Our cell-culture laboratories spin, store and freeze samples in single-use bottles, and the present supply is too dear.
We want a conical centrifuge bottle of the 250 mL class with a screw cap, 1,000,000 a year.

1. It fits our swinging buckets: a bore of 61.0 mm and a cushion with a 60° (included) conical seat. The seat runs down to 9 mm across and is open below. The bore supports the bottle to 120 mm above its tip. Closed height is at most 180 mm.
2. It survives a spin at 6,500 x g with 200 mL of watery sample, and gathers the pellet in one place.
3. It stores 220 mL frozen, and the ice must stay below the neck.
4. It stays leaktight when closed, in any position, from -80 °C to 60 °C.
5. The mouth is at least 22 mm clear, for pipettes and pouring.
6. Our filling line carries it by the neck, open or closed, on a fork 2 mm thick with a slot 31 mm wide.
7. A gloved hand opens and closes it with no more than 2 N m.
8. The liquid level shows through the wall. A permanent scale from 5 to 200 mL is true within 3%.
9. Closed and empty, it stands on a bench without a rack.
10. It is irradiated for sterility after packing, and wiped with 70% ethanol or bleach. Nothing that touches the sample may be glued or metallic.
11. Empty mass with cap is at most 50 g, since we pay for waste by weight.
12. The price aim is 0.50 USD per closed bottle, before irradiation.

The maker is a plastics moulding shop with small lathes. It has no equipment for moulded preforms and no hot runners.

## Design

**What the spin does to a plastic shell**

I start with the spin, because it decides who carries the load. At 6,500 x g, 200 g of sample weighs 0.2 x 9.81 x 6,500 = 12.8 kN. With the inside I arrive at below, the liquid stands 108 mm deep, so the tip sees 1,000 x 9.81 x 6,500 x 0.108 = 6.9 MPa.

Could the shell bear that alone? At the foot of the cylinder, 59 mm below the surface, the pressure is 3.8 MPa. With a 1.65 mm wall the hoop stress is 3.8 x 29.3 / 1.65 = 67 MPa, about twice the yield of polypropylene. A wall that could take it would break the mass limit. So the bottle is a liner for the bucket, and its outside has to lie close to bore and seat.

I make the body 60.2 mm across. The scale marks stand 0.25 mm proud on one side, which gives 60.45 mm in the 61.0 mm bore. The wall stretches 0.8 / 60.2 = 1.3% before the bore takes over, about 17 MPa at a modulus of 1,300 MPa. A looser body would stretch further. The cone is 60° included, to match the seat, with a 12 mm radius where it meets the cylinder. The tip has a 5.5 mm outside radius, so the pellet gathers in a small bowl.

**Length, neck and mouth**

Water grows by about 9% as it freezes, so 220 mL becomes 240 mL. The cone holds about 42 mL, and each millimetre of cylinder adds 2.54 mL. A bottle 162 mm tall holds about 255 mL below the neck, and with its cap it stands 163.8 mm.

A straight tube with a full-width mouth could be injection moulded in one shot, but the fork's 31 mm slot can't carry it. Two injected halves welded round the girth would give a neck, at the price of a second shell moulding and a long weld on every bottle. I choose a blown bottle with a sloping shoulder.

The neck is 28.9 mm outside and 25.8 mm inside, between the slot and the 22 mm mouth. A 35.6 mm flange, 2 mm thick, rests on the fork. The shoulder leaves room for the fork's 2 mm below it. With the neck pushed to one side of the slot, the poorer side still bears on about 1.1 mm of flange.

**A seal for the freezer**

A flat seal on the rim depends wholly on the pull of the thread. If the cap backs off by 10°, a 4 mm pitch lifts it 0.11 mm and the seal is gone. A soft liner forgives more, but it adds a piece, a material in contact with the sample, and cost.

I use a plug inside the bore. Its bead measures 26.15 mm in a 25.8 mm bore, a squeeze of 0.35 mm on the diameter. The bead's land sits 2.4 to 3.0 mm below the rim, so the cap can back off by more than a third of a turn before the land reaches the bore's lead-in.

A solid plug would be a thick lump among thin walls, and would sink as it cools. Mine is a hollow ring of U section with walls of about 0.9 mm, 1.1 mm at the bead, which gives inward. Its root is 25.65 mm across and clears the bore, so only the bead rubs. With the bore held to ±0.05 mm and the bead to ±0.07 mm, the squeeze is 0.23 to 0.47 mm. I estimate that at -80 °C the plug shrinks up to 0.16 mm more than the neck, which leaves 0.07 mm in the worst pair.

A ridge 0.3 mm high in the cap's roof lands on the rim. It stops the cap and gives a second seal, while the skirt stays 1.5 mm clear of the flange.

The thread is 32 x 4 mm, one start. Its lead angle is about 2.3°, far below the friction angle, so it holds itself. It lets go after 2.7 turns. It begins 8.5 mm below the rim and the plug ends at 5.2 mm, so the plug works in a plain stretch of neck.

**Two plastics, two moulds**

The bottle is natural medical polypropylene in a radiation-stable grade: translucent, and unharmed by ethanol and bleach. Polycarbonate is clearer and tougher in the cold, but costs much more per kilogram, which works against the price aim. The cap is high-density polyethylene, softer than the neck, so the bead can conform to the bore.

Without preforms, the bottle is blown from an extruded tube in a mould split through the axis. A tube of about 26 mm fits within the neck and grows 60.2 / 26 = 2.3 times. The tube's wall is programmed along its length, to keep the blown wall even. Two consequences follow. The tip is closed by a pinch weld, and the inside of the neck is formed by air, not steel. A wall error of 0.15 mm would move the bore by 0.3 mm, nearly the whole squeeze, so a lathe faces the rim and cuts the bore and its lead-in.

That cut sets the wall. At 1.5 mm the blown neck would be 25.9 mm inside, with nothing left to cut. At 1.65 mm it is 25.6 mm, which leaves 0.1 mm a side. That is little: where the blown wall is more than 0.1 mm too thin, the bore won't clean up, so the tube's programme has to hold the neck closely. The bored neck keeps 1.55 mm.

The scale is engraved in the mould, so it costs nothing per bottle and can't wipe off. Marks stand at 5, 10 and 20 mL, then every 10 mL to 220 mL, with longer ones at every 20 mL from 40 mL. Their heights are worked from the inside shape.

The cap is injection moulded on an unscrewing core, so its thread runs right up to the roof. The bead is 0.25 mm proud, and the plug squeezes in by 2% to spring off the core. Without a hot runner a sprue comes out with each cap. It is trimmed in a dimple in the centre panel, which lies 2 mm below the top face, so the scar can't rock the standing bottle. Eighty ribs give the glove its grip.

Nothing is bought in but resin and packing.

**Putting it together**

Blow the bottle, trim the flash, then face and bore the neck under suction. Mould the cap and trim its gate. Blow both clean and gauge bore and bead on samples. Hold the bottle in a conical nest, screw the cap on with a torque-limited chuck, test for leaks, bag, and send for irradiation.

**Check against the brief**

1. Bucket: met as drawn; 60.45 mm over the marks, 60° cone, 163.8 mm closed. Blown bodies vary, and have 0.55 mm to spare, so the first mouldings must be gauged for size and roundness.
2. Spin: to be tested. I aim at a rating of 7,500 x g, in the bucket only, which the tests have yet to show. At 6,500 x g the tip's dome carries 6.9 x 4.7 / (2 x 1.65) = 9.8 MPa, about a third of yield, but the pinch weld lies just there. The shoulder, above the bucket's support, must also carry the cap's 0.005 x 9.81 x 6,500 = 320 N, and nearly as much again from the neck's own weight. Both need spinning warm and cold.
3. Frozen storage: the room is met, with 240 mL of ice in about 255 mL, if it freezes tip down in a rack. Stood on its cap, the sample would fill the neck. Polypropylene turns brittle in the cold, so knocks and drops when frozen are to be tested.
4. Leaktightness: to be tested, above all at -80 °C with the loosest pair. The 0.07 mm left there doesn't count creep, so a hold at 60 °C comes first; if it leaks, bore and bead need closer tolerances. I expect the cap to seal to about 80 °C. Only the open bottle bears 121 °C, so it must never be autoclaved closed.
5. Mouth: met, 25.8 mm.
6. Fork: the fit is met, with about 1.1 mm of bearing on the poorer side. The flange has to come out solid, though, and whether the tube's wall fills it is to be tested.
7. Torque: to be tested. I estimate 1.7 N m to close and 1.1 N m to open. The tightest plug may drag with 1.3 N m, which leaves little to press the rim.
8. Scale: the level shows; accuracy to be tested. At 5 mL a wall error of 0.1 mm shifts the reading by about 2.5%. An error of 0.15 mm, as reckoned for the neck, would miss the 3%, so the wall there must hold within 0.12 mm. There are no numerals, so the user counts marks.
9. Standing: met. The cap's flat is 33 mm across and the centre of mass about 70 mm up, so it tips at about 13°.
10. Wiping and contact: met by the two plastics, with no glue or metal. Irradiation: not shown. Even stabilised polypropylene loses toughness with dose and age, so the grade must be proved at your dose, and the spin, drop and leak tests run on irradiated, aged bottles.
11. Mass: met, 43 g. The stock for boring costs about 3 g, because the whole wall is thicker than a 1.5 mm one.
12. Price: not costed. Two pieces, no liner, no printing and commodity plastics serve it; the lathe pass works against it. A million a year is a bottle every 32 s, day and night; the cavities and lathes for that are still to be worked out.

design.py (build123d, millimetres) builds the pieces and their assembly, and ends with product, the parts list, where each made piece names the folder of its shop programs. Its other words: bodies: what moves as one, the first standing still; joints: a tree, each at 0 in the pose drawn; holds_by: the pair that keeps a setting, or hand, or load; lifted: off the floor for this move; flexible: thin and springy; stops: copies that meet at the end of a range; order: each copy with the way it comes from, and how far; show: about six seconds of the product at work; comes_out: pulls right out; yearly: how many are made in a year; spec: the ratings, loads, sizes and flows of such a product; tolerances: datums, sizes and fits that matter, by piece.

FILE: design.py
"""Conical centrifuge bottle, 250 mL, standing on its plug seal screw cap."""
import math

from build123d import *


# Bottle: z runs from the rim to the tip
BOTTLE_H = 162
BODY_D = 60.2  # with the cone, fits a 250 mL bucket and its 60 degree cushion
CONE_ANGLE, TIP_R, KNEE_R = 30, 5.5, 12  # the angle is from the axis
SHOULDER_Z = 34.5  # where its slope would meet the cylinder
SHOULDER_ANGLE, SHOULDER_R, THROAT_R = 30, 12, 3
NECK_D = 28.9
WALL = 1.65  # the neck is thinner, once bored
BORE_D, BORE_L = 25.8, 28  # takes the cap's plug, and runs out in the throat
CHAMFER, CHAMFER_L = 0.5, 0.9  # leads the plug in: across the rim, and down the bore
FLANGE_D, FLANGE_Z, FLANGE_T, FLANGE_R = 35.6, 21.3, 2, 0.6
SEAM_Z, SEAM_R, SEAM_H = 112.7, 0.25, 0.1  # mould line where the cone's blend ends

# Scale marks, mL: length. They are engraved in the mould, and so stand proud.
TICKS = {5: 6.5, 10: 6.5, 20: 6.5} | {ml: 10 if ml % 20 else 20 for ml in range(30, 221, 10)}
TICK_R, TICK_H = 0.45, 0.25

THREAD_D, PITCH = 32, 4
THREAD_Z, THREAD_L = 8.5, 10

# Cap: z runs from its top to its mouth
CAP_D, CAP_H, EDGE_R, DRAFT = 36, 21.6, 0.7, 0.75
BAND_H, BAND_STEP = 1.8, 0.45  # plain band at the mouth
RIBS, RIB_Z, RIB_R, RIB_H, RIB_DRAFT = 80, 0.8, 0.55, 0.4, 0.6
ROOF, CORNER_R = 1.5, 0.3
SKIRT_Z, ROOF_D, ROOF_R = 9, 31.3, 0.9  # past the neck's thread the skirt thickens, to lead its pull into the roof
MOUTH_D, LEAD_IN = 32.4, 0.6
SQUEEZE = 0.35  # of the plug's bead in the bore, on the diameter: the seal
PLUG_H, PLUG_WALL, GROOVE_W = 7, 0.9, 2.3  # hollow, so that it springs inward
BEAD_H, BEAD_LAND, BEAD_RAMP = 0.25, 0.6, 1.2  # only the bead touches: the plug's stiff root clears the bore
PANEL_Z, PANEL_T = 2, 1  # sunken panel
DIMPLE_D, DIMPLE_H = 3, 0.3  # hides the gate; the panel keeps its thickness under it
RIDGE_X, RIDGE_W, RIDGE_H = 13.9, 0.8, 0.3  # stop and face seal for the rim

PLUG_D = BORE_D + SQUEEZE
ROOT_D = PLUG_D - 2 * BEAD_H
RIM_Z = ROOF + RIDGE_H
UP = (Align.CENTER, Align.CENTER, Align.MIN)


def tan(degrees):
    return math.tan(math.radians(degrees))


def outline(inset=0):
    """The shell's line from rim to tip, set in from the outside by inset."""
    r, neck = BODY_D / 2 - inset, NECK_D / 2 - inset
    shoulder = SHOULDER_Z + inset * tan(45 - SHOULDER_ANGLE / 2)
    throat = shoulder - (r - neck) * tan(SHOULDER_ANGLE)
    with BuildLine(mode=Mode.PRIVATE) as line:
        tip = CenterArc((0, BOTTLE_H - TIP_R), TIP_R - inset, CONE_ANGLE, 90 - CONE_ANGLE) @ 0
        knee = tip.Y - (r - tip.X) / tan(CONE_ANGLE)
        FilletPolyline((neck, 0), (neck, throat), (r, shoulder), (r, knee), tip,
                       radius=[THROAT_R + inset, SHOULDER_R - inset, KNEE_R - inset])
    return Wire(line.edges())


def body(inset=0):
    """The solid within that line."""
    with BuildPart() as solid:
        with BuildSketch(Plane.XZ):
            with BuildLine():
                add(outline(inset))
                Polyline((0, BOTTLE_H - inset), (0, 0), (NECK_D / 2 - inset, 0))
            make_face()
        revolve(axis=Axis.Z)
    return solid.part


def levels(steps=3000):
    """The z of the liquid's surface at each mark, as the inside fills from the tip."""
    points = sorted(outline(WALL).positions([k / steps for k in range(steps + 1)]), key=lambda p: -p.Y)
    held, found = 0, {}
    for a, b in zip(points, points[1:]):
        held += math.pi * a.X * b.X * (a.Y - b.Y) / 1000
        found |= {ml: b.Y for ml in TICKS if ml <= held and ml not in found}
    return found


def bead(z, radius, height, length=None):
    """A round line on the outside: all round, or of that length on the front."""
    skin = outline().intersect(Axis((0, z, 0), (1, 0, 0)))[0].X
    with BuildPart() as line:
        with Locations((0, 0, z)):
            Torus(skin + height - radius, radius)
            if length:
                Box(length, BODY_D, 4 * radius, align=(Align.CENTER, Align.MAX, Align.CENTER), mode=Mode.INTERSECT)
    return line.part


def bottle_form():
    """The bottle's outside, as the blow mould forms it."""
    with BuildPart() as form:
        add(body())
        with BuildSketch(Plane.XZ):
            with Locations((0, THREAD_Z)):
                Rectangle(THREAD_D / 2, THREAD_L, align=Align.MIN)
        with BuildSketch(Plane.XZ) as flange:
            with Locations((0, FLANGE_Z)):
                Rectangle(FLANGE_D / 2, FLANGE_T, align=Align.MIN)
            fillet(flange.vertices().group_by(Axis.X)[-1], FLANGE_R)
        revolve(axis=Axis.Z)
        add(bead(SEAM_Z, SEAM_R, SEAM_H))
        add([bead(z, TICK_R, TICK_H, TICKS[ml]) for ml, z in levels().items()])
    return form.part


def make_bottle():
    with BuildPart() as bottle:
        add(bottle_form())
        add(body(WALL), mode=Mode.SUBTRACT)
        Cylinder(BORE_D / 2, BORE_L, align=UP, mode=Mode.SUBTRACT)
        Cone(BORE_D / 2 + CHAMFER, BORE_D / 2, CHAMFER_L, align=UP, mode=Mode.SUBTRACT)
    return bottle.part


def fold(wall, panel_z, bead_h=0):
    """One skin of the plug, that wall away from its groove: a ring of U section, closed by the panel."""
    inner, outer = ROOT_D / 2 - PLUG_WALL - GROOVE_W - wall, ROOT_D / 2 - PLUG_WALL + wall
    radius = (outer + bead_h - inner) / 2
    z = PLUG_H - PLUG_WALL + wall - radius
    if bead_h:
        flank = [(outer, 0), (outer, z - BEAD_LAND - BEAD_RAMP), (outer + bead_h, z - BEAD_LAND)]
    else:
        flank = [(outer + z * tan(DRAFT), 0)]
    with BuildPart() as skin:
        with BuildSketch(Plane.XZ):
            with BuildLine():
                nose = CenterArc((inner + radius, z), radius, 0, 180)
                Polyline(nose @ 1, (inner - (z - panel_z) * tan(DRAFT), panel_z), (0, panel_z), (0, 0), *flank, nose @ 0)
            make_face()
        revolve(axis=Axis.Z)
    return skin.part


def make_cap():
    band_z, band_r = CAP_H - BAND_H, CAP_D / 2 - BAND_H * tan(DRAFT)
    root_r = band_r - BAND_STEP
    top_r = root_r - band_z * tan(DRAFT)
    rib_l = CAP_H - BAND_H / 2 - RIB_Z
    with BuildPart() as rib:
        Cone(RIB_R - rib_l * tan(RIB_DRAFT), RIB_R, rib_l, align=UP)
        fillet(rib.edges().sort_by(Axis.Z)[0], RIB_R / 2)

    with BuildPart() as cap:
        # Roof, skirt and band, with the thread and its lead-in
        with BuildSketch(Plane.XZ) as cup:
            Polygon((0, 0), (top_r, 0), (root_r, band_z), (band_r, band_z), (CAP_D / 2, CAP_H), (MOUTH_D / 2, CAP_H),
                    (THREAD_D / 2, CAP_H - LEAD_IN), (THREAD_D / 2, SKIRT_Z), (ROOF_D / 2, ROOF), (0, ROOF), align=None)
            fillet(cup.vertices().sort_by_distance((ROOF_D / 2, ROOF))[0], ROOF_R)
        revolve(axis=Axis.Z)

        # Hollow plug; its bead springs off the core
        add(fold(PLUG_WALL, PANEL_Z + PANEL_T, BEAD_H))
        add(fold(0, PANEL_Z), mode=Mode.SUBTRACT)
        rings = cap.edges().filter_by(GeomType.CIRCLE)
        corners = [(ROOT_D / 2, 0, ROOF), (0, 0, PANEL_Z), (0, 0, PANEL_Z + PANEL_T), (CAP_D / 2, 0, CAP_H)]
        fillet(rings.group_by(Axis.Z)[0], EDGE_R)
        fillet([rings.filter_by_position(Axis.Z, p[2] - 0.01, p[2] + 0.01).sort_by_distance(p)[0] for p in corners], CORNER_R)

        # Gate dimple
        with Locations((0, 0, PANEL_Z + PANEL_T)):
            Cone(DIMPLE_D / 2 + PANEL_T, DIMPLE_D / 2, DIMPLE_H, align=UP)
        with Locations((0, 0, PANEL_Z)):
            Cone(DIMPLE_D / 2, DIMPLE_D / 2 - DIMPLE_H, DIMPLE_H, align=UP, mode=Mode.SUBTRACT)

        # Ridge under the rim
        with BuildSketch(Plane.XZ):
            with Locations((RIDGE_X, ROOF)):
                Trapezoid(RIDGE_W, RIDGE_H, 60, align=(Align.CENTER, Align.MIN))
        revolve(axis=Axis.Z)

        # Grip ribs
        with PolarLocations(top_r + RIB_Z * tan(DRAFT) + RIB_H - RIB_R, RIBS):
            with Locations(Location((0, 0, RIB_Z), (0, DRAFT, 0))):
                add(rib.part)
    return cap.part


if __name__ == "__main__":
    assembly = Compound(children=[
        Location((0, 0, RIM_Z)) * make_bottle(),  # Bottle-1
        Location((0, 0, 0)) * make_cap(),  # Cap-1
    ])

NECK_THREAD = {"male": True, "d": THREAD_D, "pitch": PITCH, "from": [0, 0, THREAD_Z], "to": [0, 0, THREAD_Z + THREAD_L]}
# The cap's thread runs right up to the roof, so that its core can unscrew
CAP_THREAD = {"male": False, "d": THREAD_D, "pitch": PITCH, "from": [0, 0, CAP_H - LEAD_IN], "to": [0, 0, ROOF]}
OFF = 3 * 360  # the thread lets go after 2.7 turns
CLEAR = OFF + 180
SEAL_Z = PLUG_H - PLUG_WALL - (GROOVE_W + BEAD_H + BEAD_LAND) / 2  # the middle of the bead's land
IN_BORE, ON_BEAD = [BORE_D / 2, 0, SEAL_Z - RIM_Z], [PLUG_D / 2, 0, SEAL_Z]
PAIR = ["Cap-1", "Bottle-1"]
BUCKET = "250 mL bucket with cone cushion"
HOLD_CAP = {"grip": "Cap-1", "at": [CAP_D / 2, 0, CAP_H - BAND_H / 2], "source": "worked"}
TURN_CAP = {**HOLD_CAP, "joint": "unscrew", "hold": "Bottle-1", "by": [PAIR]}
HOLD_BODY = {"grip": "Bottle-1", "at": [BODY_D / 2, 0, BOTTLE_H / 2], "source": "worked"}

product = {
    "name": "Conical centrifuge bottle, 250 mL, with plug seal screw cap",
    "yearly": 1000000,
    "pieces": {
        # Natural polypropylene is milky and translucent, not glass clear
        "Bottle": {"folder": "bottle", "material": "PP medical", "finish": "clear", "threads": [NECK_THREAD]},
        # Roof and skirt are stiff; only the thin plug gives, and the neck with it, about 0.1 mm each
        "Cap": {"folder": "cap", "material": "HDPE", "finish": "#48dd90 plastic", "threads": [CAP_THREAD], "flexible": True},
    },
    "bodies": {"bottle": ["Bottle-1"], "cap": ["Cap-1"]},
    "joints": [{"name": "unscrew", "type": "screw", "on": "bottle", "moves": "cap", "at": [0, 0, 0], "axis": [0, 0, -1],
                "pitch": PITCH, "range": [0, CLEAR], "comes_out": True, "lifted": True, "holds_by": PAIR}],
    "stops": [{"joint": "unscrew", "at": 0, "between": PAIR}],
    # The cap is screwed on over the last 11 mm of its way
    "order": [{"put": ["Bottle-1"]}, {"put": ["Cap-1"], "from": [0, 0, -1], "travel": CAP_H}],
    "show": [{"move": {"unscrew": CLEAR}, "seconds": 3}, {"move": {"unscrew": 0}, "seconds": 3}],
    # The squeeze is 0.23 to 0.47. At -80 C the plug shrinks by up to 0.16 more than the neck, and still presses.
    "tolerances": {
        "Bottle": {"datums": [[RIDGE_X, 0, 0], IN_BORE], "features": [{"at": IN_BORE, "size": [-0.05, 0.05], "ra": 0.8}]},
        "Cap": {"datums": [[RIDGE_X, 0, RIM_Z], ON_BEAD],
                "features": [{"at": at, "size": [-0.07, 0.07]} for at in (ON_BEAD, [ROOT_D / 2, 0, RIM_Z + CHAMFER])]},
    },
    "spec": {
        "size": [BODY_D, BODY_D, BOTTLE_H + RIM_Z], "grams": 43,
        "rcf": 7500,
        "range_c": [-80, 121],
        "wetted": PAIR, "meets": ["water", "ethanol", "bleach"],
        "acts": [
            {"act": "lift", "mate": "rack", **HOLD_BODY, "curve": [[0, 0.4], [100, 0.4]]},
            {"act": "screw cap open", **TURN_CAP, "from": 0, "to": OFF,
             "curve": [[0, 1100], [20, 950], [180, 650], [225, 420], [270, 10], [OFF, 10]]},
            {"act": "lift cap off and park it", "mate": "bench", **HOLD_CAP, "curve": [[0, 0.05], [CAP_H, 0.05]]},
            {"act": "screw cap close", **TURN_CAP, "from": OFF, "to": 0,
             "curve": [[OFF, 10], [270, 10], [225, 450], [180, 680], [20, 980], [0, 1700]]},
            # Filled with 200 mL
            {"act": "tube into hole", "mate": BUCKET, **HOLD_CAP, "curve": [[0, -2.4], [118, -2.4], [120, 0]]},
            {"act": "tube from hole", "mate": BUCKET, **HOLD_CAP, "curve": [[0, 4], [2, 2.4], [120, 2.4]]},
            {"act": "lift and pour off", "mate": "rack", **HOLD_BODY, "curve": [[0, 2.3], [100, 2.3], [150, 0.4]]},
        ],
    },
}
